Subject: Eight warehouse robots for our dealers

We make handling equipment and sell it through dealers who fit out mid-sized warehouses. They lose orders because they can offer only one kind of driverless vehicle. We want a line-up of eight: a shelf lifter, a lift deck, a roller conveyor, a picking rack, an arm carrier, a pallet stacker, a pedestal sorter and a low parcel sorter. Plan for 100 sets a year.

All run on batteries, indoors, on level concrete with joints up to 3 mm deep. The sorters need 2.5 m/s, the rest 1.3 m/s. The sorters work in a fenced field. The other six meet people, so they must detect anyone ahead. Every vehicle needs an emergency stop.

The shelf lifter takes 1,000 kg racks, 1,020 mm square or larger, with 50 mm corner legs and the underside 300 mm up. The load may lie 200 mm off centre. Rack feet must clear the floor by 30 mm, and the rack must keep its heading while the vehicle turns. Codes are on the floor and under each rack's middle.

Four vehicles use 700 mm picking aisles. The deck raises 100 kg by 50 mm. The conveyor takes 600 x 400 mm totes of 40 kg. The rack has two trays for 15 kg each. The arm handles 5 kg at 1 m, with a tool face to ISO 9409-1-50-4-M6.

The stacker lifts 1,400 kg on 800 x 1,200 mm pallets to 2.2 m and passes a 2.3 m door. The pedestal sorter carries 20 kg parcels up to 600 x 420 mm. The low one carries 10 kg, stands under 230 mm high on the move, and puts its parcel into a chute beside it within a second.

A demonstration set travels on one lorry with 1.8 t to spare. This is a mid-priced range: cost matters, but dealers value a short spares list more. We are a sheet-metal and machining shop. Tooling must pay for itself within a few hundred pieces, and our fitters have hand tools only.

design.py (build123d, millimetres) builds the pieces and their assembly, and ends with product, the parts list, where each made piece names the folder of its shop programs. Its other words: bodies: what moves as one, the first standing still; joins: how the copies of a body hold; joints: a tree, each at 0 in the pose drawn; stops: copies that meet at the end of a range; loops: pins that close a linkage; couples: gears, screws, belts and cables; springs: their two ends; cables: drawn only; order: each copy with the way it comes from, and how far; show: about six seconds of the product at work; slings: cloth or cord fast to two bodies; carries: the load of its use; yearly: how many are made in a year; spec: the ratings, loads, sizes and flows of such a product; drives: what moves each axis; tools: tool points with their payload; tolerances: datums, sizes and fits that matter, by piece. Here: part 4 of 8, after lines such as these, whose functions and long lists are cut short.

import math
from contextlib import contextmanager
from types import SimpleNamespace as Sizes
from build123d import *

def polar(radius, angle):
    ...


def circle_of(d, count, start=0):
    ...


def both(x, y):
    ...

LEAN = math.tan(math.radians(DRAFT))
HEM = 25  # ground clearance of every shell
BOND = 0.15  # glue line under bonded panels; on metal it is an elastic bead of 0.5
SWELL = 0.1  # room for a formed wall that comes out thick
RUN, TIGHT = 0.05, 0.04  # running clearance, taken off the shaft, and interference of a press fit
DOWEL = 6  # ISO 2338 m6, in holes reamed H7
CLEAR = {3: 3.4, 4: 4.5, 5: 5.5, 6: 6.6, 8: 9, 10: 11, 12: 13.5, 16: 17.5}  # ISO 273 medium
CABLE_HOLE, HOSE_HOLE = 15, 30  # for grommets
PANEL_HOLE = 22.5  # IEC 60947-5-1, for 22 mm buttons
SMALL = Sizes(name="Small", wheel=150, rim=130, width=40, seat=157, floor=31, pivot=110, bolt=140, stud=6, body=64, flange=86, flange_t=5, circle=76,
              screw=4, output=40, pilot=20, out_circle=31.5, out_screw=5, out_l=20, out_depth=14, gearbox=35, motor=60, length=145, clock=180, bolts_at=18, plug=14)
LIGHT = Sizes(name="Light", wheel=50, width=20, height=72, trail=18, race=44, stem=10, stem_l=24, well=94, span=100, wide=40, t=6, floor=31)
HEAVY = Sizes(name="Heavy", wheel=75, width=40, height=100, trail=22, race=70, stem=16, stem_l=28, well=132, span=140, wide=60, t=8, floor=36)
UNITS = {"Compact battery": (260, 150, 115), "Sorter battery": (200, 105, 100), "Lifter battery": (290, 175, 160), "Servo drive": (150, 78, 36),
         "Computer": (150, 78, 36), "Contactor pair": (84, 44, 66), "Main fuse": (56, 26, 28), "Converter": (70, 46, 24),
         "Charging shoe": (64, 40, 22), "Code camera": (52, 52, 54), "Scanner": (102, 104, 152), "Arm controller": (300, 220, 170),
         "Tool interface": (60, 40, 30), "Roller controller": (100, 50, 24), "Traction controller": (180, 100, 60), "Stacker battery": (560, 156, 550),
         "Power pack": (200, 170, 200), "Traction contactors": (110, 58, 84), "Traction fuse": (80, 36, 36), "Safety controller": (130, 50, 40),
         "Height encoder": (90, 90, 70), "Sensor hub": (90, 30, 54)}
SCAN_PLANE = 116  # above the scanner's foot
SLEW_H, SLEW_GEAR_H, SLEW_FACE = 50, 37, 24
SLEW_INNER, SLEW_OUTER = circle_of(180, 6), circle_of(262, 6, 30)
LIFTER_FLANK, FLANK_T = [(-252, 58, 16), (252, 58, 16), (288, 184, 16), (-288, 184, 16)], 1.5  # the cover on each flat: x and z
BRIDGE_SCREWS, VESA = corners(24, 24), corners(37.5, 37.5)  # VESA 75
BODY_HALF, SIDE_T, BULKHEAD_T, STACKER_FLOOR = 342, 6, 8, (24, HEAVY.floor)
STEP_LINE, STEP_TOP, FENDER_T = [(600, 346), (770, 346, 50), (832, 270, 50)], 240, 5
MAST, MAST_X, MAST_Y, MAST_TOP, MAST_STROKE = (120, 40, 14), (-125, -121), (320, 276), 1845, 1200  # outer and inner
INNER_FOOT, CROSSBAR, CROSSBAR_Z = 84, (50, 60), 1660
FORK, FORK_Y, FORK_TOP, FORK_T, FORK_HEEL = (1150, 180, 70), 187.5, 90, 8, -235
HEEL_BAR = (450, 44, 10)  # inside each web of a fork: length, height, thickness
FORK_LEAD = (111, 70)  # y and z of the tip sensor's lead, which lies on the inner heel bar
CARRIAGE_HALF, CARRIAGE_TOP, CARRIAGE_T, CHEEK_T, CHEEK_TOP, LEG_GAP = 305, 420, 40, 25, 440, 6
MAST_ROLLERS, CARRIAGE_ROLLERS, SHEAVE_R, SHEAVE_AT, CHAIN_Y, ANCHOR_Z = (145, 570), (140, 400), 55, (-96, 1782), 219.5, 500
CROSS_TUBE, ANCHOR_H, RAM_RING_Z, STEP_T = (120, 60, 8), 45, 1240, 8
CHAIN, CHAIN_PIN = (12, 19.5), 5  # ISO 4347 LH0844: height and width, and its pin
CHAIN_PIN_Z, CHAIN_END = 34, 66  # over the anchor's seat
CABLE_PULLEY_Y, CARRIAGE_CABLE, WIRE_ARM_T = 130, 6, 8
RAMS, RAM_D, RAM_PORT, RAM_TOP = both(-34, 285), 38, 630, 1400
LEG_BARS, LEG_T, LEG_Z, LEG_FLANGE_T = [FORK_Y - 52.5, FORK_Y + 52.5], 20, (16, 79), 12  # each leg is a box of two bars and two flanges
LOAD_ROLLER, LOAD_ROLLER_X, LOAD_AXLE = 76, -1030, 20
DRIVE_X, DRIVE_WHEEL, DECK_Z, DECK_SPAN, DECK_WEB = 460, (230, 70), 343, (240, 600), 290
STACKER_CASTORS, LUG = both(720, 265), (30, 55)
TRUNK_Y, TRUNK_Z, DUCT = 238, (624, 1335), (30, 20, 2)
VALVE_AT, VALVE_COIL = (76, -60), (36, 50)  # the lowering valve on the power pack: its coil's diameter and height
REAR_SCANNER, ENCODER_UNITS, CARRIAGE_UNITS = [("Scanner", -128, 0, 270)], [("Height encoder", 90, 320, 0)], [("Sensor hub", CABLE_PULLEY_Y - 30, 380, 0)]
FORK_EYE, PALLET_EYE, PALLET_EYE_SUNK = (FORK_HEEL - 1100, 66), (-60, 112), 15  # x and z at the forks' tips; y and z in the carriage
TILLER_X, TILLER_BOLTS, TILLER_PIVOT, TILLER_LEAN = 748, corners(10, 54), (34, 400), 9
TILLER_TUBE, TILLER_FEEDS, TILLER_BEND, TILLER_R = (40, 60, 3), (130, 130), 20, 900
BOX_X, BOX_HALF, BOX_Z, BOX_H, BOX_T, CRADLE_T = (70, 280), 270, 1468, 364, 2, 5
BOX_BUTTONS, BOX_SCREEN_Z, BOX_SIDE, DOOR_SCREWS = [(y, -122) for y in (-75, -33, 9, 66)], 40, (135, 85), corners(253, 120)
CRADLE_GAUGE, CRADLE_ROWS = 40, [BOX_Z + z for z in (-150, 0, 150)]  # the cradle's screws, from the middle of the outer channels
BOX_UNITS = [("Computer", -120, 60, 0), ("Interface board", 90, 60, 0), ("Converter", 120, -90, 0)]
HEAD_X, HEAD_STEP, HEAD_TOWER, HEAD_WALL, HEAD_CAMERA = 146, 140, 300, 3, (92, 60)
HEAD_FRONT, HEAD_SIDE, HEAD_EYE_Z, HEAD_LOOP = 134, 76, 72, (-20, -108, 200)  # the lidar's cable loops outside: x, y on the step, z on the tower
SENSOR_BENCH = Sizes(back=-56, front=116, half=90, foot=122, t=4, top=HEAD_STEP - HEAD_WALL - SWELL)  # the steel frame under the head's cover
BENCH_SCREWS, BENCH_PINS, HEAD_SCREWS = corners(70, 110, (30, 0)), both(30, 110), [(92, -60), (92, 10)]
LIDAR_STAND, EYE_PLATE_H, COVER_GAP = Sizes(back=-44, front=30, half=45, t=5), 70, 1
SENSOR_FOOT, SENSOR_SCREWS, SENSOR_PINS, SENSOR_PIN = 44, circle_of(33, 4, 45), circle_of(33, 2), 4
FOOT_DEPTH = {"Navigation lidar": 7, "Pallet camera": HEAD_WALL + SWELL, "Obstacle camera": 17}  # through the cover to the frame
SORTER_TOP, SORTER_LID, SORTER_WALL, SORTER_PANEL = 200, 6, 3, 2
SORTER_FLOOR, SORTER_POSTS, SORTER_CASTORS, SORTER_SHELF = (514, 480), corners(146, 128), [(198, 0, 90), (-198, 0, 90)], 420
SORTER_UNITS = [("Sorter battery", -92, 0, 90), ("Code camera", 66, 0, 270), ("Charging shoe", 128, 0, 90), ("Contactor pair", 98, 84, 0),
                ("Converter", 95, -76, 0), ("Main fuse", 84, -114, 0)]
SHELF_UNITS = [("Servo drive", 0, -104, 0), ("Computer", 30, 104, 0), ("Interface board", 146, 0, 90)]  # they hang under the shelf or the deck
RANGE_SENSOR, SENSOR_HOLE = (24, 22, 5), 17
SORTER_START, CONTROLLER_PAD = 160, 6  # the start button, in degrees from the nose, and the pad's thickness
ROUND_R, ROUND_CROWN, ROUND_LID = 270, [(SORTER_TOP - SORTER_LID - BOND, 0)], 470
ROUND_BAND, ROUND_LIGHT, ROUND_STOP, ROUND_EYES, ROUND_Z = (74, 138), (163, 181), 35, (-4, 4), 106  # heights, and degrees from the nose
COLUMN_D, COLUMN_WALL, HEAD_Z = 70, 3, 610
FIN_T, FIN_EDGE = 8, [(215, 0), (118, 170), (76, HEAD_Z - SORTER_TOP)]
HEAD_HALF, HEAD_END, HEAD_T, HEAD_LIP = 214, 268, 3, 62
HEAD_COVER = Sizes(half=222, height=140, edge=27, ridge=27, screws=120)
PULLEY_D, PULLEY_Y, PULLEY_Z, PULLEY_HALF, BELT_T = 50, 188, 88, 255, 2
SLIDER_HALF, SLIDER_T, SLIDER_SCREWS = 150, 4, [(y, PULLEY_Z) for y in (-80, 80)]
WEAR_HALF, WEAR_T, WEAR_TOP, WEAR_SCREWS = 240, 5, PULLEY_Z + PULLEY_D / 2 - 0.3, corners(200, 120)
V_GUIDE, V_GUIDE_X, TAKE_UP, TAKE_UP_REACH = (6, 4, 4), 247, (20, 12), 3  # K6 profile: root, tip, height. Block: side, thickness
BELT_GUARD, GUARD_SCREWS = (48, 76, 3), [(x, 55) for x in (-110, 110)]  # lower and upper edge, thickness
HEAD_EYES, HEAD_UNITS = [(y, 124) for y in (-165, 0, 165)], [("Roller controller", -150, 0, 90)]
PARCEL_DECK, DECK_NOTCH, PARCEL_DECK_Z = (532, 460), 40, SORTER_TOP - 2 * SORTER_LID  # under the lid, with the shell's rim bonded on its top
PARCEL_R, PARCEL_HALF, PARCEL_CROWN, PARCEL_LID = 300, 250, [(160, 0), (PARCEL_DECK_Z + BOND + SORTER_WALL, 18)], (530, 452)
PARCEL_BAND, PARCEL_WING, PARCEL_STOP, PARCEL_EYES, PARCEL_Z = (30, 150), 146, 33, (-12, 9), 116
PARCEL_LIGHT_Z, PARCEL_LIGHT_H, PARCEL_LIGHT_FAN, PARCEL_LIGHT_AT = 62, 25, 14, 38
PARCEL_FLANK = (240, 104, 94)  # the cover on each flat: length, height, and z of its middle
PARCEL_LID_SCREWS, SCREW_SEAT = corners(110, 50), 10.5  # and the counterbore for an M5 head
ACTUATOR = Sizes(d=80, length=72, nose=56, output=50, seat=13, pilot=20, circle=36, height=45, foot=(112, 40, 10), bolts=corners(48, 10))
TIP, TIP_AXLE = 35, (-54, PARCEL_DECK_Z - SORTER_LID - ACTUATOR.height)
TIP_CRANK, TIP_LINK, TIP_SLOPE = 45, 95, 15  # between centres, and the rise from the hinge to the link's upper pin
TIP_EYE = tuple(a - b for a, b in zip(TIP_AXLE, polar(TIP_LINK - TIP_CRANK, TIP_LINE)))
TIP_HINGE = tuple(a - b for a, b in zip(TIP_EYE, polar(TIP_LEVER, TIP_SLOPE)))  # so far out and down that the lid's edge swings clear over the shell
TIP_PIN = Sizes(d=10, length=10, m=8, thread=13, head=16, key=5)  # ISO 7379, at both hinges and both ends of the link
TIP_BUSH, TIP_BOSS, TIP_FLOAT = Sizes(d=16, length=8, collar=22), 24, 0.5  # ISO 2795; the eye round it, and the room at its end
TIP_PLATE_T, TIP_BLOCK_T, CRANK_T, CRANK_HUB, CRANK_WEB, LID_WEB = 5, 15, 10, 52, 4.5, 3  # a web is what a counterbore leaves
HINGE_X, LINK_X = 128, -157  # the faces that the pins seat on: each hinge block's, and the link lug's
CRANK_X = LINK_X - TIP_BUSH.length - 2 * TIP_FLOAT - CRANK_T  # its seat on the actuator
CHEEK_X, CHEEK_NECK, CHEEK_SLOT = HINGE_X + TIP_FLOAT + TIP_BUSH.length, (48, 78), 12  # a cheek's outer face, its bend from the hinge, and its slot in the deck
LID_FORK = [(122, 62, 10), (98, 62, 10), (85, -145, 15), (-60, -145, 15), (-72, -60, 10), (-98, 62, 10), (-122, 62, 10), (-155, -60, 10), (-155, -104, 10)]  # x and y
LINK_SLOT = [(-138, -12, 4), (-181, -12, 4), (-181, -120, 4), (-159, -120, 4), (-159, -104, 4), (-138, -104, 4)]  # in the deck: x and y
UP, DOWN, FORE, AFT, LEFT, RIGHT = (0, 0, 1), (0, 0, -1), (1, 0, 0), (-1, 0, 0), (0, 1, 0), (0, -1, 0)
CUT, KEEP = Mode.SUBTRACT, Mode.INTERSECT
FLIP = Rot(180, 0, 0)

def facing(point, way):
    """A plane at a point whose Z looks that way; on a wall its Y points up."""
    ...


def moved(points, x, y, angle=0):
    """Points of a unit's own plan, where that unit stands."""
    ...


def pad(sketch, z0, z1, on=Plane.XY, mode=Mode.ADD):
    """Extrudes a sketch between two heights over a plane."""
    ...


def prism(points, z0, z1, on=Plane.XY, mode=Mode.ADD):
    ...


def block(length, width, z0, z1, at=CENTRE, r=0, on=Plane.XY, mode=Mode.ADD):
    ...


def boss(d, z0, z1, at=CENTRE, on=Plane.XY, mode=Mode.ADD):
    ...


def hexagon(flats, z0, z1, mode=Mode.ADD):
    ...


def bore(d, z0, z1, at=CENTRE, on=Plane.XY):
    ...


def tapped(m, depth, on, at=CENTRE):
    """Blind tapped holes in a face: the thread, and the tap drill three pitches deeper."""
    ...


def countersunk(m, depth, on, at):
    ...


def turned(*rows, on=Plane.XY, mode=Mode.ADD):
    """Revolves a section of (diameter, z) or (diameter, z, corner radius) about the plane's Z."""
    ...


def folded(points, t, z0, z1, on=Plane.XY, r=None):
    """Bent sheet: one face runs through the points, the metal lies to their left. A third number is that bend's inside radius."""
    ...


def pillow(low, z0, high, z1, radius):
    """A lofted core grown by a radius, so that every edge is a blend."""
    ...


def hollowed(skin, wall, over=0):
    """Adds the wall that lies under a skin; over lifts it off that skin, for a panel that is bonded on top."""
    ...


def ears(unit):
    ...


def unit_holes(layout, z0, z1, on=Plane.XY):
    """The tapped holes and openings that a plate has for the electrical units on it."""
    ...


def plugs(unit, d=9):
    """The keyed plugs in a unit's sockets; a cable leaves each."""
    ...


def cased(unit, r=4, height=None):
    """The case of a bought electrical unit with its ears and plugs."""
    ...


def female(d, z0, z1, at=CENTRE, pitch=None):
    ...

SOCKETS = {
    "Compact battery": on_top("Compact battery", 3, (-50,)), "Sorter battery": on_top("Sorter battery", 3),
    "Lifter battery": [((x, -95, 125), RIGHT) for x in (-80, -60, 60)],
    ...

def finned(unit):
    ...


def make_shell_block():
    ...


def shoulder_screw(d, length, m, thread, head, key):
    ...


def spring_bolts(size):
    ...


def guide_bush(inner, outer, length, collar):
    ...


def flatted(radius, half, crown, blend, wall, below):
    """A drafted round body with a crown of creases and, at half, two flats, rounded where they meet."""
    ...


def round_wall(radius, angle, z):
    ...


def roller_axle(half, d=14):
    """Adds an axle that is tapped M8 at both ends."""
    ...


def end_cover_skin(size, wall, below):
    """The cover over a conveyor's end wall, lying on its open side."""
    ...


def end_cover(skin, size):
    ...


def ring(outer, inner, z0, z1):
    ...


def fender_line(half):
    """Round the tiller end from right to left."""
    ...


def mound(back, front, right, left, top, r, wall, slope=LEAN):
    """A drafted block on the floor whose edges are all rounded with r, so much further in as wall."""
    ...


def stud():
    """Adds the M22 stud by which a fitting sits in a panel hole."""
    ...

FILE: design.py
def make_traction_fuse():
    with BuildPart() as holder:
        cased("Traction fuse")
    return holder.part


def make_safety_controller():
    with BuildPart() as case:
        cased("Safety controller")
    return case.part


def make_height_encoder():
    _, width, height = UNITS["Height encoder"]
    with BuildPart() as case:
        cased("Height encoder", 20)
        boss(12, -2, 10, on=facing((0, width / 2, height / 2), LEFT))  # the wire leaves
    return case.part


def make_sensor_hub():
    with BuildPart() as case:
        cased("Sensor hub")
    return case.part


def make_traction_controller():
    return finned("Traction controller")


def make_power_pack():
    height = UNITS["Power pack"][2]
    with BuildPart() as pack:
        cased("Power pack", 14)  # valve block and tank, of which the rams take 2.7 l
        turned((0, height), (104, height), (104, height + 140, 12), (0, height + 140), on=facing((10, 12, 0), UP))
        boss(VALVE_COIL[0], height, height + VALVE_COIL[1], [VALVE_AT])
    return pack.part


def make_traction_unit():
    (d, width), top = DRIVE_WHEEL, DECK_Z - SLEW_H - SLEW_GEAR_H
    with BuildPart() as unit:
        turned((0, top - 8), (284, top - 8), (284, top), (232 - RUN, top), (232 - RUN, top + 3), (230, top + 4), (0, top + 4))
        bore(CLEAR[8], top - 8, top, moved(SLEW_OUTER, 0, 0, 90))
        prism([(-55, d / 2), (55, d / 2), (90, top - 8), (-90, top - 8)], width / 2 + 0.3, width / 2 + 24, Plane.XZ)
        boss(110, width / 2 + 0.3, 140, [(0, d / 2)], Plane.XZ)  # motor and brake
        boss(90, 10 - width / 2, width / 2 + 1, [(0, d / 2)], Plane.XZ)  # gearbox in the hub
        plugs("Traction unit", 16)
    return unit.part


def make_traction_wheel():
    d, half = DRIVE_WHEEL[0], DRIVE_WHEEL[1] / 2
    with BuildPart() as wheel:
        turned((0, -half), (d, -half, 6), (d, half, 6), (90.2, half), (90.2, 9.7 - half), (0, 9.7 - half), on=facing((0, 0, d / 2), RIGHT))
    return wheel.part


# ---- Stacker: tiller, drawn about its post


def make_tiller_post():
    with BuildPart() as post:
        turned((0, STEP_TOP - 12), (20, STEP_TOP - 12), (20, STEP_TOP), (130, STEP_TOP), (130, STEP_TOP + 96, 8), (50.2, STEP_TOP + 96), (50.2, STEP_TOP + 30), (0, STEP_TOP + 30))
        bore(CLEAR[6], STEP_TOP, STEP_TOP + 96, TILLER_BOLTS)
        bore(14, STEP_TOP + 10, STEP_TOP + 96, TILLER_BOLTS)
    return post.part


def make_tiller_swivel():
    x, z = TILLER_PIVOT
    with BuildPart() as swivel:
        turned((0, STEP_TOP + 30.3), (50, STEP_TOP + 30.3), (50, STEP_TOP + 96.3), (84, STEP_TOP + 96.3), (84, z - 38), (0, z - 38))
        block(120, 96, z - 38, z - 30, [(-4, 0)], r=20)
        for y in (-42, 30.3):
            prism([(x - 20, z - 30), (x + 20, z - 30), (x + 20, z + 20, 19), (x - 20, z + 20, 19)], y, y + 11.7, Plane.XZ)
        boss(20, -31, 31, [TILLER_PIVOT], Plane.XZ)
    return swivel.part


def tiller_root():
    """The arm's lower end, with Z along it."""
    return Pos(TILLER_PIVOT[0], 0, TILLER_PIVOT[1]) * Rot(0, TILLER_LEAN, 0) * Pos(0, 0, 28)


def tiller_plug(z0, z1):
    """Adds what fits into an end of the arm, with its tapped hole 30 from z = 0."""
    depth, width, wall = TILLER_TUBE
    block(depth - 2 * wall - 0.8, width - 2 * wall - 0.8, z0, z1, [(0.3, 0)], r=3)  # the screw draws it to the front wall
    bore(8, 2, depth, [(0, math.copysign(30, z0 + z1))], Plane.YZ)


def tiller_thread(z):
    return [{**female(8, 0, 0)[0], "from": [2, 0, z], "to": [17, 0, z]}]


def make_tiller_knuckle():
    with BuildPart() as knuckle:
        block(*TILLER_TUBE[:2], -28, 0)
        boss(48, -30, 30, [(0, -28)], Plane.XZ)
        bore(20.2, -30, 30, [(0, -28)], Plane.XZ)
        tiller_plug(0, 70)
    return knuckle.part


def tiller_tip():
    bend = Pos(-TILLER_R, 0, TILLER_FEEDS[0]) * Rot(0, -TILLER_BEND, 0)
    return bend * Pos(TILLER_R, 0, TILLER_FEEDS[1])


def make_tiller_arm():
    depth, width, wall = TILLER_TUBE
    with BuildSketch() as section:
        Rectangle(depth, width)
        Rectangle(depth - 2 * wall, width - 2 * wall, mode=CUT)
    with BuildPart() as arm:
        pad(section.sketch, 0, TILLER_FEEDS[0])
        revolve(Pos(0, 0, TILLER_FEEDS[0]) * section.sketch, Axis((-TILLER_R, 0, TILLER_FEEDS[0]), RIGHT), TILLER_BEND)
        pad(section.sketch, -TILLER_FEEDS[1], 0, Plane(tiller_tip()))
        for end in (Pos(0, 0, 30), tiller_tip() * Pos(0, 0, -30)):
            bore(CLEAR[8], 0, depth, on=Plane(end * Plane.YZ.location))
    return arm.part


def make_tiller_head_shell():
    side = [(32, 0), (40, 50, 60), (140, 92, 50), (158, 150), (146, 150), (128, 104, 40)]
    with BuildPart() as shell:
        prism(side + [(-p[0], *p[1:]) for p in side[::-1]], -24, 24, Plane.YZ)
        fillet([e for f in shell.faces().filter_by(Axis.X) for e in f.edges()], 4)
        tiller_plug(-60, 0)
    return shell.part


def make_tiller_grips():
    side = [(128, 104, 40), (146, 150), (154, 236, 22), (40, 244)]
    with BuildPart() as grips:
        prism(side + [(-p[0], *p[1:]) for p in side[::-1]], -19, 19, Plane.YZ)
        block(78, 76, -19, 19, [(-80, 170), (80, 170)], 24, Plane.YZ, CUT)
        fillet([e for f in grips.faces().filter_by(Axis.X) for e in f.edges()], 7)
        block(64, 70, -30, 42, [(0, 228)], 18, Plane.YZ)  # belly switch
        boss(56, -58, 58, [(0, 226)], Plane.XZ)  # throttle
    return grips.part


def cowl_skin(wall=0, below=0):
    r = 18
    with BuildPart() as cowl:
        add(pillow([(-46, -32), (-10, -32), (-10, 32), (-46, 32)], -50, [(-29, -6), (-26, -6), (-26, 6), (-29, 6)], 240, r - wall))
        block(200, 200, -100, BOND - below, mode=CUT)
    return cowl.part


def make_tiller_cowl():
    with BuildPart() as cowl:
        hollowed(cowl_skin, 2.5)
    return cowl.part


# ---- Stacker: legs, mast and forks


def make_leg_bar():
    (low, top), floor, root, tip = LEG_Z, STACKER_FLOOR[1], BULKHEAD_T + CROSS_TUBE[1], LOAD_ROLLER_X - 50
    with BuildPart() as bar:  # it runs through the floor to under the cross tube
        prism([(root, floor), (0, floor), (0, floor + CROSS_TUBE[0]), (-36, floor + CROSS_TUBE[0]), (-56, top, 4), (tip, top, 24), (tip, low, 16), (root, low)],
              -LEG_T / 2, LEG_T / 2, Plane.XZ)
        bore(LOAD_AXLE, -LEG_T, LEG_T, [(LOAD_ROLLER_X, LOAD_ROLLER / 2)], Plane.XZ)
    return bar.part


def leg_flange(root):
    tip = LOAD_ROLLER_X + LOAD_ROLLER / 2 + 42
    with BuildPart() as flange:  # welded between the two bars of a leg
        block(root - tip, 2 * (leg_half() - LEG_T), 0, LEG_FLANGE_T, [((root + tip) / 2, 0)])
    return flange.part


def make_leg_top_flange():
    return leg_flange(0)


def make_leg_bottom_flange():
    return leg_flange(BULKHEAD_T + CROSS_TUBE[1])


def leg_half():
    return LEG_BARS[1] - FORK_Y + LEG_T / 2


def make_load_roller_axle():
    half, d = leg_half(), LOAD_AXLE
    with BuildPart() as axle:  # bright bar h9; it lies in both bars of a leg
        turned((0, -half), (d - 2, -half), (d, 1 - half), (d, half - 1), (d - 2, half), (0, half))
        tapped(8, 17, facing((0, 0, -half), DOWN))
        tapped(8, 17, Plane.XY.offset(half))
    return axle.part


def make_load_roller():
    half = leg_half() - LEG_T - 0.5
    return ring(LOAD_ROLLER, LOAD_AXLE + RUN, -half, half)


def mast_channel(z0, holes=()):
    width, flange, wall = MAST
    with BuildPart() as channel:
        block(width, flange, z0, MAST_TOP, [(0, flange / 2)])
        block(width - 2 * wall, flange, z0, MAST_TOP, [(0, flange / 2 + wall)], mode=CUT)
        if holes:
            bore(6, -wall, 0, holes, Plane.XZ)
    return channel.part


def make_outer_channel():
    return mast_channel(HEAVY.floor, [(side * CRADLE_GAUGE, z) for side in (1, -1) for z in CRADLE_ROWS])


def make_inner_channel():
    return mast_channel(INNER_FOOT)


def make_mast_stay():
    with BuildPart() as stay:
        prism([(0, 500), (0, 700), (MAST_X[0] - 40, 700, 10), (MAST_X[0] - 40, 580, 10)], -5, 5, Plane.XZ)
    return stay.part


def make_mast_tie():
    back, y = MAST_X[0] - MAST[0] / 2, MAST_Y[0] + 8
    with BuildPart() as tie:
        folded([(back, -y), (12, -y), (12, y), (back, y)], 8, MAST_TOP - 45, MAST_TOP, r=10)
    return tie.part


def crossbar_x():
    return MAST_X[1] + (MAST[0] + CROSSBAR[0]) / 2


def make_crossbar():
    span = CROSSBAR_Z, CROSSBAR_Z + CROSSBAR[1]
    with BuildPart() as bar:
        block(CROSSBAR[0], 2 * MAST_Y[0] - 20, *span, [(crossbar_x(), 0)])
        bore(CLEAR[12], *span, RAMS)
        bore(25, *span, [(SHEAVE_AT[0] + SHEAVE_R, y) for y in (CHAIN_Y, -CHAIN_Y, CABLE_PULLEY_Y)])
    return bar.part


def make_anchor_block():
    x = SHEAVE_AT[0] + SHEAVE_R
    with BuildPart() as gusset:
        prism([(0, ANCHOR_Z - 200), (0, ANCHOR_Z), (x - 16, ANCHOR_Z), (x - 16, ANCHOR_Z - 60)], -CHEEK_T / 2, CHEEK_T / 2, Plane.XZ)
        tapped(12, 30, Plane.XY.offset(ANCHOR_Z), [(x, 0)])
    return gusset.part


def make_chain_anchor():
    height, width = CHAIN
    with BuildPart() as anchor:
        boss(12, -22, 0)
        hexagon(18, 0, 10)
        block(height + 2, width + 8, 10, ANCHOR_H, r=2)
        block(2 * height, width + 0.4, CHAIN_PIN_Z - height, ANCHOR_H, mode=CUT)
        boss(CHAIN_PIN, -width / 2 - 1, width / 2 + 1, [(0, CHAIN_PIN_Z)], Plane.XZ)
    return anchor.part


def make_leaf_chain_end():
    height, width = CHAIN
    with BuildPart() as links:
        block(height, width, CHAIN_PIN_Z - height / 2, CHAIN_END)
        bore(CHAIN_PIN + RUN, -width, width, [(0, CHAIN_PIN_Z)], Plane.XZ)
    return links.part


def make_cylinder_ring():
    (x, y), flange, outer = RAMS[0], MAST_X[0] + MAST[0] / 2, MAST_Y[0]
    with BuildPart() as steady:  # it keeps the barrel from buckling
        prism([(flange, outer - MAST[1]), (flange, outer), (x + 41, outer, 16), (x + 41, y - 37, 16), (x - 10, y - 37, 4), (x - 10, outer - MAST[1])], -4, 4)
        bore(51, -4, 4, [(x, y)])
        block(32, 22, -4, 4, [(x + 16, y)], r=4, mode=CUT)  # the port passes
    return steady.part


def make_lug():
    side, length = LUG
    with BuildPart() as lug:
        block(side, side, -length, 0)
        tapped(6, 16, Plane.XY)
    return lug.part


def make_mast_roller_stub():
    with BuildPart() as stub:
        boss(50, 0, MAST_Y[0] - MAST[2] - MAST_Y[1] - 0.7)  # shims under the side roller take up what the welding leaves of this play
    return stub.part


def make_mast_roller():
    return ring(MAST[0] - 2 * MAST[2] - 0.8, 50.2, 5, 29)


def make_sheave_stub():
    with BuildPart() as stub:
        boss(35, CHAIN_Y + MAST[2] - MAST_Y[1], CHAIN[1] / 2 + 4)
    return stub.part


def flanged_wheel(bore_d, height, width):
    """For a chain or cable of this height and width."""
    tread, half = 2 * SHEAVE_R - height, width / 2
    side = [(bore_d + 0.2, half + 4), (tread + 14, half + 4), (tread + 14, half + 0.75), (tread, half + 0.75)]
    with BuildPart() as wheel:
        turned(*side, *((d, -z) for d, z in side[::-1]))
    return wheel.part


def make_sheave():
    return flanged_wheel(35, *CHAIN)


def make_cable_pulley_stub():
    with BuildPart() as stub:
        boss(20, -20, CARRIAGE_CABLE / 2 + 4)
    return stub.part


def make_cable_pulley():
    return flanged_wheel(20, CARRIAGE_CABLE, CARRIAGE_CABLE)


def make_pulley_bracket():
    (x, z), low, half = SHEAVE_AT, CROSSBAR_Z + CROSSBAR[1], CROSSBAR[0] / 2 - 6
    with BuildPart() as bracket:
        prism([(crossbar_x() - half, low), (crossbar_x() + half, low), (x + 16, z + 22, 12), (x - 22, z + 22, 12), (x - 22, z - 14, 12)], -4, 4, Plane.XZ)
    return bracket.part


def make_lift_cylinder():
    z = HEAVY.floor
    with BuildPart() as barrel:
        turned((0, z + 16), (8, z + 16), (8, z), (50, z), (50, RAM_TOP), (RAM_D + 0.2, RAM_TOP), (RAM_D + 0.2, z + 30), (0, z + 30))
        boss(18, 20, 30, [(0, RAM_PORT)], Plane.YZ)
    return barrel.part


def make_lift_plunger():
    with BuildPart() as plunger:
        boss(RAM_D, HEAVY.floor + 30, CROSSBAR_Z)
        bore(12, CROSSBAR_Z - 24, CROSSBAR_Z)
    return plunger.part


def make_carriage_plate():
    low, under, span = FORK_TOP - FORK[2], FORK_TOP - FORK_T, (FORK_HEEL, FORK_HEEL + CARRIAGE_T)
    with BuildPart() as plate:  # beside each leg it backs both webs of a fork, which brings 4.1 kN m at the rated load
        block(2 * CARRIAGE_HALF, CARRIAGE_TOP - low, *span, [(0, (CARRIAGE_TOP + low) / 2)], 10, Plane.YZ)
        block(360, 125, *span, [(0, 285)], 30, Plane.YZ, CUT)
        block(2 * (leg_half() + LEG_GAP), 2 * under, *span, [(-FORK_Y, 0), (FORK_Y, 0)], 10, Plane.YZ, CUT)  # over the legs
        bore(7, *span, [(side * FORK_LEAD[0], FORK_LEAD[1]) for side in (1, -1)], Plane.YZ)
        block(250, 50, *span, [(0, HEAVY.floor + SCAN_PLANE + 13)], 20, Plane.YZ, CUT)  # the rear scanner looks through, or under a raised load
        bore(12, *span, [PALLET_EYE], Plane.YZ)  # M12 x 1
        for unit, *place in CARRIAGE_UNITS:
            tapped(5, 8, Plane.YZ.offset(span[1]), moved(ears(unit), *place))
    return plate.part


def height_wire():
    """Where the encoder's wire stands, and where it leaves the encoder."""
    (_, y, z, _), (_, width, height) = ENCODER_UNITS[0], UNITS["Height encoder"]
    return -height / 2, -y, z + width / 2 + 10


def make_wire_arm():
    x, y, _ = height_wire()
    with BuildPart() as arm:
        prism([(FORK_HEEL + 6, y - 25), (x + 12, y - 12, 6), (x + 12, y + 12, 6), (FORK_HEEL + 6, y + 25)], CARRIAGE_TOP, CARRIAGE_TOP + WIRE_ARM_T)
        bore(CLEAR[4], CARRIAGE_TOP, CARRIAGE_TOP + WIRE_ARM_T, [(x, y)])  # for the wire's clip
    return arm.part


def make_sensor_tab():
    top = FORK_TOP - FORK_T - FORK_EYE[1]
    with BuildPart() as tab:
        prism([(-16, top), (-16, -14, 6), (16, -14, 6), (16, top)], -6, 0)
        bore(12, -6, 0)  # M12 x 1
    return tab.part


def make_carriage_cheek():
    back, front = FORK_HEEL + CARRIAGE_T, MAST_X[1] + 36
    with BuildPart() as cheek:
        prism([(back, FORK_TOP), (front, FORK_TOP, 20), (front, CHEEK_TOP, 20), (back + 20, CHEEK_TOP), (back, CARRIAGE_TOP)], -CHEEK_T / 2, CHEEK_T / 2, Plane.XZ)
        tapped(12, 30, Plane.XY.offset(CHEEK_TOP), [(SHEAVE_AT[0] - SHEAVE_R, 0)])
    return cheek.part


def make_fork():
    (length, width, height), t = FORK, FORK_T
    half, flat, nose = width / 2, width / 2 - 2.5 * t, 130 - length
    with BuildPart() as fork:
        folded([(half, -height), (half, 0), (-half, 0), (-half, -height)], t, nose, 0, Plane.YZ, 1.5 * t)
        prism([(nose, -flat + 4), (nose, flat - 4), (-length, 36, 30), (-length, -36, 30)], -t, 0)
        prism([(nose, -height), (nose + 120, -height), (nose, 20 - height)], -width, width, Plane.XZ, CUT)
        block(170, 76, -t, 0, [(LOAD_ROLLER_X - FORK_HEEL, 0)], r=14, mode=CUT)
    return fork.part


def make_heel_bar():
    length, height, t = HEEL_BAR
    with BuildPart() as bar:  # it doubles a web where the moment is greatest, and runs out toward the load
        prism([(0, 0), (0, height), (-length / 3, height), (-length, 14), (-length, 0)], -t / 2, t / 2, Plane.XZ)
    return bar.part


# ---- Stacker: control box and sensor head


def cradle_seat():
    return facing((BOX_X[0], 0, BOX_Z), FORE)


def make_box_cradle():
    t, y = CRADLE_T, MAST_Y[0] + CRADLE_T
    with BuildPart() as cradle:
        folded(fender_line([(MAST_X[0] + CRADLE_GAUGE - 12, y), (BOX_X[0] - 48, y), (BOX_X[0], y - 48)]), t, BOX_Z - BOX_H / 2, BOX_Z + BOX_H / 2, r=6)
        bore(25, BOX_X[0] - t, BOX_X[0], [(side * TRUNK_Y, TRUNK_Z[1]) for side in (1, -1)], Plane.YZ)  # M25 x 1.5
        block(50, 9, -y, y, [(-20, BOX_Z + z) for z in range(-120, 101, 20)], on=Plane.XZ, mode=CUT)
        bore(CLEAR[6], -y, y, [(MAST_X[0] + CRADLE_GAUGE, z) for z in CRADLE_ROWS], Plane.XZ)
        unit_holes(BOX_UNITS, -t, 0, cradle_seat())
    return cradle.part


def make_box_side():
    half, depth = BOX_H / 2, BOX_X[1] - BOX_X[0]
    with BuildPart() as side:  # half of the box's frame, lying on the cradle
        folded([(0.1, -half), (BOX_HALF, -half, 18), (BOX_HALF, half, 18), (0.1, half)], BOX_T, 0, depth)
        bore(PANEL_HOLE, 0, BOX_HALF, [(s * BOX_SIDE[1], BOX_SIDE[0]) for s in (1, -1)], Plane.YZ)
        block(90, 70, -half, half, [(0, HEAD_X - BOX_X[0] + 20)], 10, Plane.XZ, CUT)  # cables above, air below
        for d, holes in ((CLEAR[5], BENCH_SCREWS), (DOWEL, BENCH_PINS)):  # for the sensor bench; those below drain the box
            bore(d, -half, half, [(y, HEAD_X - BOX_X[0] + x) for x, y in holes if y > 0], Plane.XZ)
    return side.part


def make_box_door():
    with BuildPart() as door:
        block(2 * BOX_HALF, BOX_H, 0, 3, r=20)
        bore(CLEAR[6], 0, 3, [*DOOR_SCREWS, (0, BOX_H / 2 - 20)])
        bore(PANEL_HOLE, 0, 3, [*BOX_BUTTONS, (0, BOX_SCREEN_Z + SOCKETS["Touch screen"][0][0][1])])
        bore(CLEAR[4], 0, 3, moved(VESA, 0, BOX_SCREEN_Z))
    return door.part


def make_signal_bar():
    with BuildPart() as bar:  # it stands over the box's upper edge
        prism([(-190, 0), (-165, -34), (165, -34), (190, 0), (180, 12), (-180, 12)], 0, 10)
    return bar.part


def make_door_pull():
    with BuildPart() as pull:
        block(22, 100, 0, 6, r=4)
        block(12, 84, 2, 6, r=3, mode=CUT)
    return pull.part


def make_beacon():
    with BuildPart() as beacon:
        turned((0, 0), (84, 0), (78, 52, 14), (0, 52))
        stud()
    return beacon.part


def sensor_head_skin(wall=0, below=0):
    with BuildPart() as head:
        add([mound(-76, HEAD_FRONT, -135, 135, HEAD_STEP, 10, wall), mound(-72, 70, -HEAD_SIDE, HEAD_SIDE, HEAD_TOWER, 16, wall)])
        block(400, 400, -100, BOND - below, mode=CUT)
    return head.part


def head_eye_seat():
    return facing((HEAD_FRONT - HEAD_EYE_Z * LEAN + SWELL, 0, HEAD_EYE_Z), (1, 0, LEAN))


def head_loop_seats():
    x, y, z = HEAD_LOOP
    return [facing((x, y, HEAD_STEP), UP), facing((x, z * LEAN - HEAD_SIDE - SWELL, z), (0, -1, LEAN))]

def make_sensor_head():
    with BuildPart() as head:
        hollowed(sensor_head_skin, HEAD_WALL)
        bore(SENSOR_FOOT + 2 * COVER_GAP, 0, HEAD_TOWER, [(0, 0), HEAD_CAMERA])  # it is only a cover, and touches no sensor
        bore(SENSOR_FOOT + 4 * COVER_GAP, HEAD_FRONT - 20, HEAD_FRONT, [(0, HEAD_EYE_Z)], Plane.YZ)
        bore(CLEAR[5], 0, HEAD_STEP, HEAD_SCREWS)
        for seat in head_loop_seats():
            bore(CABLE_HOLE, -6, 1, on=seat)
    return head.part


def sensor_seats():
    """Where each sensor's foot meets the frame."""
    places = facing((0, 0, HEAD_TOWER + COVER_GAP), UP), facing((*HEAD_CAMERA, HEAD_STEP), UP), head_eye_seat().offset(COVER_GAP)
    return {sensor: place.offset(-depth) for (sensor, depth), place in zip(FOOT_DEPTH.items(), places)}


def sensor_holes(seat, t):
    bore(20, -t, 0, on=seat)
    bore(CLEAR[4], -t, 0, SENSOR_SCREWS, seat)
    bore(SENSOR_PIN, -t, 0, SENSOR_PINS, seat)


def sensor_foot(sensor):
    """Adds a sensor's foot: four screws hold it, two pins keep its heading, and the plug lies between them."""
    face = -FOOT_DEPTH[sensor]
    boss(SENSOR_FOOT, face, max(face + 12, 0))
    boss(18, -26, face)
    boss(SENSOR_PIN - 2 * RUN, face - 4, face, SENSOR_PINS)  # with room for the scatter of their distance; the sensor is calibrated once it is tight
    bore(4, face, face + 10, SENSOR_SCREWS)


def sensor_threads(sensor):
    return female(4, -FOOT_DEPTH[sensor], 10 - FOOT_DEPTH[sensor], SENSOR_SCREWS)


def make_sensor_bench():
    b = SENSOR_BENCH
    with BuildPart() as bench:
        folded([(b.foot, b.t), (b.half, b.t), (b.half, b.top), (-b.half, b.top), (-b.half, b.t), (-b.foot, b.t)], b.t, b.back, b.front, Plane.YZ)
        block(104, 70, -b.foot, b.foot, [(20, 70)], 16, Plane.XZ, CUT)  # cable ways
        block(64, 100, b.top - b.t, b.top, [(8, 0)], r=16, mode=CUT)  # a driver reaches the lidar's screws
        sensor_holes(sensor_seats()["Pallet camera"], b.t)
        bore(5, 0, b.top, BENCH_SCREWS + HEAD_SCREWS)
        bore(DOWEL, 0, b.t, BENCH_PINS)
    return bench.part


def make_lidar_stand():
    s, seat = LIDAR_STAND, sensor_seats()["Navigation lidar"]
    with BuildPart() as stand:
        folded([(s.front, seat.origin.Z), (s.back, seat.origin.Z), (s.back, SENSOR_BENCH.top)], s.t, -s.half, s.half, Plane.XZ)
        sensor_holes(seat, s.t)
    return stand.part


def make_camera_plate():
    b = SENSOR_BENCH
    with BuildPart() as plate:  # it braces the bench's legs
        block(2 * (b.half - b.t), EYE_PLATE_H, -b.t, 0)
        sensor_holes(Plane.XY, b.t)
    return plate.part


def make_obstacle_camera():
    with BuildPart() as camera:  # it looks down at the floor ahead
        prism([(0, -54), (22, -54, 6), (66, 50, 6), (0, 50)], -56, 56, Plane.ZY)
        block(84, 76, -3, 5, r=8, on=facing((0, -2, 44), (0, -44, 104)), mode=CUT)
        sensor_foot("Obstacle camera")
    return camera.part


def make_navigation_lidar():
    with BuildPart() as lidar:
        turned((0, 0), (76, 0), (76, 24), (66, 28), (72, 56), (84, 58), (84, 66, 3), (0, 66))
        sensor_foot("Navigation lidar")
    return lidar.part


def make_pallet_camera():
    with BuildPart() as camera:
        lens = facing((28, 0, 84), (3, 0, -2))
        block(110, 86, -36, 40, r=16, on=lens)
        block(80, 56, 38, 40, r=10, on=lens, mode=CUT)
        boss(34, 0, 60)
        sensor_foot("Pallet camera")
    return camera.part


# ---- Sorter chassis


def make_sorter_floor():
    top = SMALL.floor
    with BuildPart() as floor:
        boss(SORTER_FLOOR[0], HEM, top)
        block(600, SORTER_FLOOR[1], HEM, top, mode=KEEP)
        block(150, 200, HEM, top, both(0, 248), r=8, mode=CUT)  # wheel wells
        bore(LIGHT.well, HEM, top, [c[:2] for c in SORTER_CASTORS])
        bore(SMALL.stud, HEM, top, spring_bolts(SMALL))
        countersunk(8, top - HEM, facing((0, 0, HEM), DOWN), SORTER_POSTS)
        unit_holes(SORTER_UNITS, HEM, top)
    return floor.part


def make_light_castor_nut():
    with BuildPart() as nut:
        hexagon(16, 0, 8.4)
        bore(LIGHT.stem, 0, 8.4)
    return nut.part


def make_sorter_post():
    low, top = SMALL.floor, SORTER_TOP - 2 * SORTER_LID
    with BuildPart() as post:
        turned((0, low), (19, low), (20, low + 0.5), (20, top), (14, top), (14, top + 4.5), (13, top + 5), (0, top + 5))
        tapped(8, 17, facing((0, 0, low), DOWN))
        tapped(8, 17, Plane.XY.offset(top + 5))
    return post.part


def make_sorter_shelf():
    with BuildPart() as shelf:  # drawn with its underside up
        boss(SORTER_SHELF, -SORTER_LID, 0)
        bore(14.4, -SORTER_LID, 0, SORTER_POSTS)
        bore(56, -SORTER_LID, 0)
        block(110, 100, -SORTER_LID, 0, [(-120, 0)], r=20, mode=CUT)
        unit_holes(SHELF_UNITS, -SORTER_LID, 0)
    return shelf.part


def make_range_sensor():
    with BuildPart() as sensor:
        block(*RANGE_SENSOR[:2], 0, RANGE_SENSOR[2], r=8)
        plugs("Range sensor", 5)
    return sensor.part


# ---- Pedestal sorter


def round_skin(wall=0, below=0):
    return flatted(ROUND_R, None, ROUND_CROWN, 8, wall, below)


def ring_light_seats():
    return [round_wall(ROUND_R, angle, sum(ROUND_LIGHT) / 2) for angle in (0, 180)]


def button_and_eyes(radius, stop, eyes, z):
    for angle in (stop, SORTER_START):
        bore(PANEL_HOLE, -6, 4, on=round_wall(radius, angle, z))
    for angle in eyes:
        bore(SENSOR_HOLE, -6, 4, on=round_wall(radius, angle, z))


def make_round_shell():
    with BuildPart() as shell:
        hollowed(round_skin, SORTER_WALL)
        bore(SORTER_SHELF + 8, 0, SORTER_TOP)
        button_and_eyes(ROUND_R, ROUND_STOP, ROUND_EYES, ROUND_Z)
        for seat in ring_light_seats():
            bore(7, -6, 1, on=seat)
    return shell.part


def make_rubbing_band():
    with BuildPart() as band:
        hollowed(round_skin, SORTER_PANEL, SORTER_PANEL + BOND)
        boss(600, *ROUND_BAND, mode=KEEP)
        button_and_eyes(ROUND_R, ROUND_STOP, ROUND_EYES, ROUND_Z)
    return band.part


def make_light_ring():
    with BuildPart() as ring:
        hollowed(round_skin, SORTER_PANEL, SORTER_PANEL + BOND)
        boss(600, *ROUND_LIGHT, mode=KEEP)
    return ring.part


def make_column_foot():
    with BuildPart() as foot:
        boss(ROUND_LID, -SORTER_LID, 0)
        bore(56, -SORTER_LID, 0)
        countersunk(8, SORTER_LID, Plane.XY, SORTER_POSTS)
    return foot.part


def make_column():
    with BuildPart() as column:
        boss(COLUMN_D, SORTER_TOP, HEAD_Z)
        bore(COLUMN_D - 2 * COLUMN_WALL, SORTER_TOP, HEAD_Z)
    return column.part


def make_column_fin():
    with BuildPart() as fin:
        with BuildSketch(Plane.XZ):
            with BuildLine():
                ThreePointArc(*FIN_EDGE)
                Polyline(FIN_EDGE[2], (COLUMN_D / 2, FIN_EDGE[2][1]), (COLUMN_D / 2, 0), FIN_EDGE[0])
            make_face()
        extrude(amount=FIN_T / 2, both=True)
    return fin.part


def make_conveyor_pan():
    end, t, high = HEAD_END + HEAD_T, HEAD_T, HEAD_COVER.height - 2
    with BuildPart() as pan:
        folded([(-end, high), (-end, 0), (end, 0), (end, high)], t, 7 - HEAD_HALF, HEAD_HALF - 7, Plane.XZ)
        folded([(-HEAD_HALF, HEAD_LIP), (-HEAD_HALF, 0), (HEAD_HALF, 0), (HEAD_HALF, HEAD_LIP)], t, 7 - end, end - 7, Plane.YZ)
        bore(CLEAR[8], -end, end, [(-PULLEY_Y, PULLEY_Z)], Plane.YZ)
        block(CLEAR[8] + 2 * TAKE_UP_REACH, CLEAR[8], -end, end, [(PULLEY_Y, PULLEY_Z)], 4, Plane.YZ, CUT)  # takes up the belt
        bore(CLEAR[4], -end, end, SLIDER_SCREWS, Plane.YZ)
        bore(4, -HEAD_HALF, HEAD_HALF, GUARD_SCREWS, Plane.XZ)
        bore(SENSOR_HOLE, -end, 0, [*HEAD_EYES, (0, 36)], Plane.YZ)
        bore(56, 0, t)
    return pan.part


def make_controller_pad():
    with BuildPart() as plate:  # the pan is too thin for a thread
        block(50, 140, 0, CONTROLLER_PAD, [HEAD_UNITS[0][1:3]], r=6)
        unit_holes(HEAD_UNITS, 0, CONTROLLER_PAD)
    return plate.part


def make_pan_block():
    return make_shell_block()


def make_slider_bed():
    top = WEAR_TOP - WEAR_T
    with BuildPart() as slider:
        folded([(HEAD_END, top - 34), (HEAD_END, top), (-HEAD_END, top), (-HEAD_END, top - 34)], SLIDER_T, -SLIDER_HALF, SLIDER_HALF, Plane.XZ)
        bore(4, -HEAD_END, HEAD_END, SLIDER_SCREWS, Plane.YZ)
        bore(3, top - SLIDER_T, top, WEAR_SCREWS)
    return slider.part


def make_wear_plate():
    with BuildPart() as plate:  # the belt's fabric back slides on it: 50 N under a parcel of 200, of the drum's 108
        block(2 * WEAR_HALF, 2 * SLIDER_HALF, -WEAR_T, 0, r=6)
        countersunk(3, WEAR_T, Plane.XY, WEAR_SCREWS)
    return plate.part


def make_take_up_block():
    side, t = TAKE_UP
    with BuildPart() as slide:
        block(side, side, 0, t)
        bore(CLEAR[8], 0, t)
    return slide.part


def make_take_up_lug():
    side, t = TAKE_UP
    with BuildPart() as lug:
        block(t, side, -t, 0)
        bore(5, -t, 0)
    return lug.part


def make_belt_guard():
    low, top, t = BELT_GUARD
    with BuildPart() as guard:  # it keeps fingers out of the gap between belt and pan
        block(2 * PULLEY_HALF, top - low, 0, t, [(0, (low + top) / 2)], r=3)
        bore(CLEAR[4], 0, t, GUARD_SCREWS)
    return guard.part


def make_pulley_axle():
    with BuildPart() as axle:
        roller_axle(HEAD_END)
    return axle.part


def make_drum_motor_axle():
    with BuildPart() as axle:
        roller_axle(HEAD_END)
        boss(42, 30 - PULLEY_HALF, 230 - PULLEY_HALF)  # motor and gearbox
        plugs("Drum motor axle", 8)
    return axle.part


def make_pulley_tube():
    half, (root, tip, height) = PULLEY_HALF, V_GUIDE
    groove = [(PULLEY_D, -root / 2 - 1), (PULLEY_D - 2 * height - 1, -tip / 2 - 1)]
    grooves = [(d, x + z) for x in (-V_GUIDE_X, V_GUIDE_X) for d, z in groove + [(d, -z) for d, z in groove[::-1]]]
    with BuildPart() as tube:
        turned((14.2, -half), (PULLEY_D, -half, 2), *grooves, (PULLEY_D, half, 2), (14.2, half), (14.2, half - 18), (PULLEY_D - 3, half - 18), (PULLEY_D - 3, 18 - half),
               (14.2, 18 - half))
    return tube.part


def make_conveyor_belt():
    root, tip, height = V_GUIDE
    with BuildSketch() as guide:
        SlotCenterToCenter(2 * PULLEY_Y, PULLEY_D + BELT_T)
        SlotCenterToCenter(2 * PULLEY_Y, PULLEY_D - 2 * height, mode=CUT)
    with BuildPart() as belt:
        with BuildSketch():
            SlotCenterToCenter(2 * PULLEY_Y, PULLEY_D + 2 * BELT_T)
            SlotCenterToCenter(2 * PULLEY_Y, PULLEY_D, mode=CUT)
        extrude(amount=PULLEY_HALF - 3, both=True)
        for x in (-V_GUIDE_X, V_GUIDE_X):
            pad(guide.sketch, x - (root + tip) / 4, x + (root + tip) / 4)
    return belt.part


def head_cover_skin(wall=0, below=0):
    return end_cover_skin(HEAD_COVER, wall, below)


def make_head_cover():
    return end_cover(head_cover_skin, HEAD_COVER)


# ---- Low parcel sorter


def parcel_skin(wall=0, below=0):
    return flatted(PARCEL_R, PARCEL_HALF, PARCEL_CROWN, 9, wall, below)


def parcel_lights(ends=(0, 180)):
    return [round_wall(PARCEL_R, end + side * PARCEL_LIGHT_AT, PARCEL_LIGHT_Z + PARCEL_LIGHT_H / 2) for end in ends for side in (1, -1)]


def make_parcel_shell():
    d, width = PARCEL_LID
    with BuildSketch() as mouth:
        Circle(d / 2 - 12)
        Rectangle(d, width - 24, mode=KEEP)
        fillet(mouth.vertices().filter_by(lambda corner: abs(corner.Y) > 1), 20)
    with BuildPart() as shell:
        hollowed(parcel_skin, SORTER_WALL)
        pad(mouth.sketch, 0, SORTER_TOP, mode=CUT)
        button_and_eyes(PARCEL_R, PARCEL_STOP, PARCEL_EYES, PARCEL_Z)
        for seat in parcel_lights():
            bore(7, -6, 1, on=seat)
    return shell.part


def parcel_end_panel():
    hollowed(parcel_skin, SORTER_PANEL, SORTER_PANEL + BOND)
    block(400, 600, *PARCEL_BAND, [(PARCEL_WING + 200, 0)], mode=KEEP)
    for seat in parcel_lights([0]):
        bore(7, -1, 4, on=seat)


def make_parcel_front_panel():
    with BuildPart() as panel:
        parcel_end_panel()
        button_and_eyes(PARCEL_R, PARCEL_STOP, PARCEL_EYES, PARCEL_Z)
    return panel.part


def make_parcel_rear_panel():
    with BuildPart() as panel:
        parcel_end_panel()
        bore(PANEL_HOLE, -6, 4, on=round_wall(PARCEL_R, SORTER_START - 180, PARCEL_Z))
    return panel.part


def make_parcel_side_cover():
    length, height, z = PARCEL_FLANK
    with BuildPart() as cover:
        block(length, height, 0, FLANK_T, [(0, z - HEM)], r=12)
    return cover.part


def make_parcel_light():
    inner = 2 * (PARCEL_R - (PARCEL_LIGHT_Z - HEM) * LEAN + SORTER_PANEL + 2 * BOND)
    with BuildPart() as lens:
        boss(inner + 14, 0, PARCEL_LIGHT_H)
        bore(inner, 0, PARCEL_LIGHT_H)
        prism([(0, 0), polar(500, -PARCEL_LIGHT_FAN), polar(500, PARCEL_LIGHT_FAN)], 0, PARCEL_LIGHT_H, mode=KEEP)
    return lens.part


def make_parcel_lid():
    with BuildPart() as lid:
        boss(PARCEL_LID[0], -SORTER_LID, 0)
        block(600, PARCEL_LID[1], -SORTER_LID, 0, mode=KEEP)
        bore(CLEAR[5], -SORTER_LID, 0, PARCEL_LID_SCREWS)
        bore(SCREW_SEAT, LID_WEB - SORTER_LID, 0, PARCEL_LID_SCREWS)
    return lid.part


def make_parcel_deck():
    d, width = PARCEL_DECK
    with BuildPart() as deck:
        boss(d, -SORTER_LID, 0)
        block(600, width, -SORTER_LID, 0, mode=KEEP)
        for side in (1, -1):  # the cradle's cheeks drop in from above
            block(CHEEK_SLOT, 2 * CHEEK_NECK[1] + 6, -SORTER_LID, 0, [(side * (HINGE_X + CHEEK_SLOT / 2), TIP_HINGE[0])], r=4, mode=CUT)
        prism(LINK_SLOT, -SORTER_LID, 0, mode=CUT)
        bore(DECK_NOTCH, -SORTER_LID, 0, [polar(d / 2, angle) for angle in (PARCEL_STOP, SORTER_START)])  # the buttons pass as the shell comes down
        bore(20.2, -SORTER_LID, 0, SORTER_POSTS)
        bore(6, -SORTER_LID, 0, [(CRANK_X - ACTUATOR.seat - ACTUATOR.foot[1] / 2 + x, TIP_AXLE[0] + y) for y, x in ACTUATOR.bolts])
        unit_holes(SHELF_UNITS, 0, SORTER_LID, Plane(FLIP))
    return deck.part


def make_lid_cradle():
    (near, far), (y, z), eye, t = CHEEK_NECK, TIP_HINGE, TIP_BOSS / 2, TIP_PLATE_T
    hinge, edge, neck = facing((0, y, z + SORTER_LID - SORTER_TOP), FORE), CHEEK_X - 2 * t, SORTER_TOP - SORTER_LID - 3 * t - z
    with BuildPart() as cradle:  # a fork, wider on the link's side; each cheek's crook reaches round the shell's rim when the lid is up
        prism([(-edge, y + near), (edge, y + near), (edge, y + far), *LID_FORK, (-edge, -116, 10)], -t, 0)
        folded([(CHEEK_X, -3 * t), (CHEEK_X, 0), (-CHEEK_X, 0), (-CHEEK_X, -3 * t)], t, -y - far, -y - near, Plane.XZ)
        for x in (CHEEK_X - t, -CHEEK_X):
            prism([(-eye, -eye, 10), (30, -eye, 20), (far, 14, 20), (far, neck), (near, neck), (near, 22, 6), (-eye, eye, 10)], x, x + t, hinge)
        bore(TIP_BUSH.d, -CHEEK_X, CHEEK_X, on=hinge)
        bore(5, -t, 0, PARCEL_LID_SCREWS)
    return cradle.part


# The pieces of the tipping gear are drawn with Z along their pins.


def make_hinge_block():
    eye, top = TIP_BOSS / 2, PARCEL_DECK_Z - SORTER_LID - TIP_HINGE[1]
    with BuildPart() as post:
        prism([(-eye, -eye, 10), (eye, -eye, 10), (30, top), (0, top), (-eye, eye, 10)], -TIP_BLOCK_T / 2, TIP_BLOCK_T / 2)
        bore(TIP_PIN.m, -TIP_BLOCK_T / 2, TIP_BLOCK_T / 2)
    return post.part


def make_link_lug():
    eye, top = TIP_BOSS / 2, SORTER_TOP - SORTER_LID - TIP_PLATE_T - TIP_EYE[1]
    with BuildPart() as lug:
        block(25, eye + top, 0, TIP_BLOCK_T, [(0, (top - eye) / 2)])
        bore(TIP_PIN.m, 0, TIP_BLOCK_T)
    return lug.part


def make_tipping_link():
    with BuildPart() as link:
        with BuildSketch() as bar:
            SlotCenterPoint((TIP_LINK / 2, 0), (0, 0), TIP_BOSS)
        pad(bar.sketch, 0, TIP_PLATE_T)
        bore(TIP_BUSH.d, 0, TIP_PLATE_T, [(0, 0), (TIP_LINK, 0)])
    return link.part


def make_tipping_crank():
    with BuildPart() as crank:
        with BuildSketch() as arm:
            Circle(CRANK_HUB / 2)
            SlotCenterPoint((TIP_CRANK / 2, 0), (0, 0), TIP_BOSS)
            fillet(arm.vertices().filter_by(lambda corner: 0 < corner.X < TIP_CRANK - 1 and abs(abs(corner.Y) - TIP_BOSS / 2) < 0.01), 10)
        pad(arm.sketch, 0, CRANK_T)
        bore(ACTUATOR.pilot, 0, CRANK_T)
        bore(TIP_PIN.m, 0, CRANK_T, [(TIP_CRANK, 0)])
        bore(CLEAR[5], 0, CRANK_T, circle_of(ACTUATOR.circle, 4, 45))
        bore(SCREW_SEAT, CRANK_WEB, CRANK_T, circle_of(ACTUATOR.circle, 4, 45))
    return crank.part


def actuator_foot():
    return facing((0, ACTUATOR.height - ACTUATOR.foot[2], -ACTUATOR.foot[1] / 2), RIGHT)


def make_tipping_actuator():
    size, (length, width, t) = ACTUATOR, ACTUATOR.foot
    with BuildPart() as case:
        turned((0, -size.length), (size.d - 8, -size.length), (size.d, 4 - size.length), (size.d, 0), (size.nose, 0), (size.nose, 7),
               (size.nose - 2, 8), (size.output + 0.6, 8), (size.output + 0.6, 0), (0, 0))
        block(length, width, -t, 0, r=6, on=actuator_foot())
        block(size.nose, width, 0, 10, on=actuator_foot())
        bore(CLEAR[6], -t, 0, size.bolts, actuator_foot())
        plugs("Tipping actuator")
    return case.part


def make_tipping_actuator_flange():
    size = ACTUATOR
    with BuildPart() as flange:
        turned((0, 0.3), (size.output, 0.3), (size.output, size.seat), (size.pilot - RUN, size.seat), (size.pilot - RUN, size.seat + 5),
               (size.pilot - 2, size.seat + 6), (0, size.seat + 6))
        bore(5, size.seat - 9, size.seat, circle_of(size.circle, 4, 45))
    return flange.part


def make_tipping_pin():
    pin = TIP_PIN
    return shoulder_screw(pin.d, pin.length, pin.m, pin.thread, pin.head, pin.key)


def make_tipping_bush():
    return guide_bush(TIP_PIN.d + RUN, TIP_BUSH.d, TIP_BUSH.length, TIP_BUSH.collar)


# ---- Putting the vehicles together

# The corners of each cable's way, in its vehicle's frame
WAYS = {
    "base battery plus": [(-72, 20, 192), (-230, 20, 192), (-230, 74, 192)],
    "base fused plus": [(-230, 54, 132), (-276, 54, 132), (-276, -16, 132), (-223, -16, 132)],
    "base battery minus": [(-72, -20, 192), (-223, -20, 192), (-223, -84, 192)],
    "base charge": [(-295, -62, 128), (-247, -84, 128)],
    "base charge minus": [(-295, -42, 128), (-247, -67, 128)],
    "base drive 1 power": [(-223, -67, 192), (76, -67, 192), (76, -12, 192), (76, -12, 124), (76, -60, 124), (139, -60, 124)],
    "base wheel 1": [(179, -60, 124), (179, 37, 124), (179, 37, 76), (48, 37, 76), (48, 37, 140), (0, 37, 140)],
    "base wheel 2": [(159, -60, 124), (159, 12, 124), (68, 12, 124), (68, 12, 76), (68, -37, 76), (68, -37, 140), (0, -37, 140)],
    "base module power": [(-223, -50, 192), (-26, -50, 192), (-26, 28, 192), (-26, 28, 132), (-26, 100, 132)],
    "base converter feed": [(-247, -16, 124), (-290, -16, 124), (-290, 48, 124)],
    "base logic supply": [(-290, 68, 77), (-195, 89, 153), (-1, 109, 150), (95, 112, 67)],
    "base coils": [(117, 112, 124), (117, 144, 124), (-204, 144, 124), (-204, -33, 124), (-247, -33, 124)],
    "base computer": [(183, 112, 72), (183, 4, 72), (79, 4, 72), (79, 4, 104), (79, -26, 104)],
    "base battery manager": [(-72, 0, 168), (-39, -7, 166), (99, -26, 92)],
    "base drive 1 CAN": [(119, -26, 96), (119, -60, 96)],
    "base scanner supply": [(161, 112, 96), (160, 30, 97)],
    "base scanner data": [(139, -26, 96), (139, 4, 97), (212, 4, 97), (212, -30, 97)],
    "base module data": [(159, -26, 90), (-14, 100, 173)],
    "lifter battery plus": [(-268, 60, 161), (-268, 120, 160)],
    "lifter fused plus": [(-268, 100, 104), (-268, 20, 104), (-268, 20, 48), (-196, 20, 48), (-196, -71, 48), (-196, -71, 144), (-250, -71, 144)],
    "lifter battery minus": [(-252, -80, 161), (-250, -139, 160)],
    "lifter charge": [(-190, -120, 136), (-226, -164, 136), (-274, -139, 136)],
    "lifter charge minus": [(-190, -100, 96), (-250, -176, 96), (-250, -176, 148), (-274, -122, 148)],
    "lifter drive 1 power": [(-250, -122, 142), (-188, -103, 149), (-19, 40, 145), (126, 101, 115)],
    "lifter drive 2 power": [(-250, -105, 142), (2, -50, 129), (126, -101, 112)],
    "lifter drive 3 power": [(-250, -88, 151), (-219, -144, 151), (-79, -68, 127)],
    "lifter left wheel": [(126, 81, 123), (8, 38, 126), (-86, 28, 111), (-90, 112, 100)],
    "lifter front jack": [(126, 61, 108), (196, 61, 108), (196, 61, 48), (196, -116, 48), (250, -116, 48), (250, -116, 94)],
    "lifter right wheel": [(126, -141, 122), (61, 10, 126), (-7, 56, 106), (-86, -26, 111), (-90, -112, 100)],
    "lifter left jack": [(126, -121, 108), (48, -121, 108), (48, -121, 48), (48, 160, 48), (-240, 160, 48), (-240, 217, 48), (-240, 217, 94)],
    "lifter right jack": [(-79, -108, 108), (-152, -108, 108), (-152, -108, 48), (-152, -160, 48), (-240, -160, 48), (-240, -217, 48), (-240, -217, 94)],
    "lifter converter feed": [(-274, -71, 128), (-274, -40, 128), (-274, -40, 88), (144, -40, 88), (144, -215, 88), (262, -215, 88)],
    "lifter logic supply": [(262, -195, 88), (296, -195, 88), (296, -80, 88), (296, -80, 124), (296, 51, 124), (328, 51, 124)],
    "lifter coils": [(328, 73, 80), (328, 112, 80), (48, 112, 80), (48, -52, 80), (48, -52, 136), (-274, -52, 136), (-274, -88, 136)],
    "lifter computer": [(328, 139, 116), (296, 139, 116), (296, -12, 116), (328, -12, 116)],
    "lifter battery manager": [(-256, -60, 161), (-256, -60, 116), (216, -60, 116), (216, -92, 116), (328, -92, 116), (328, -32, 116)],
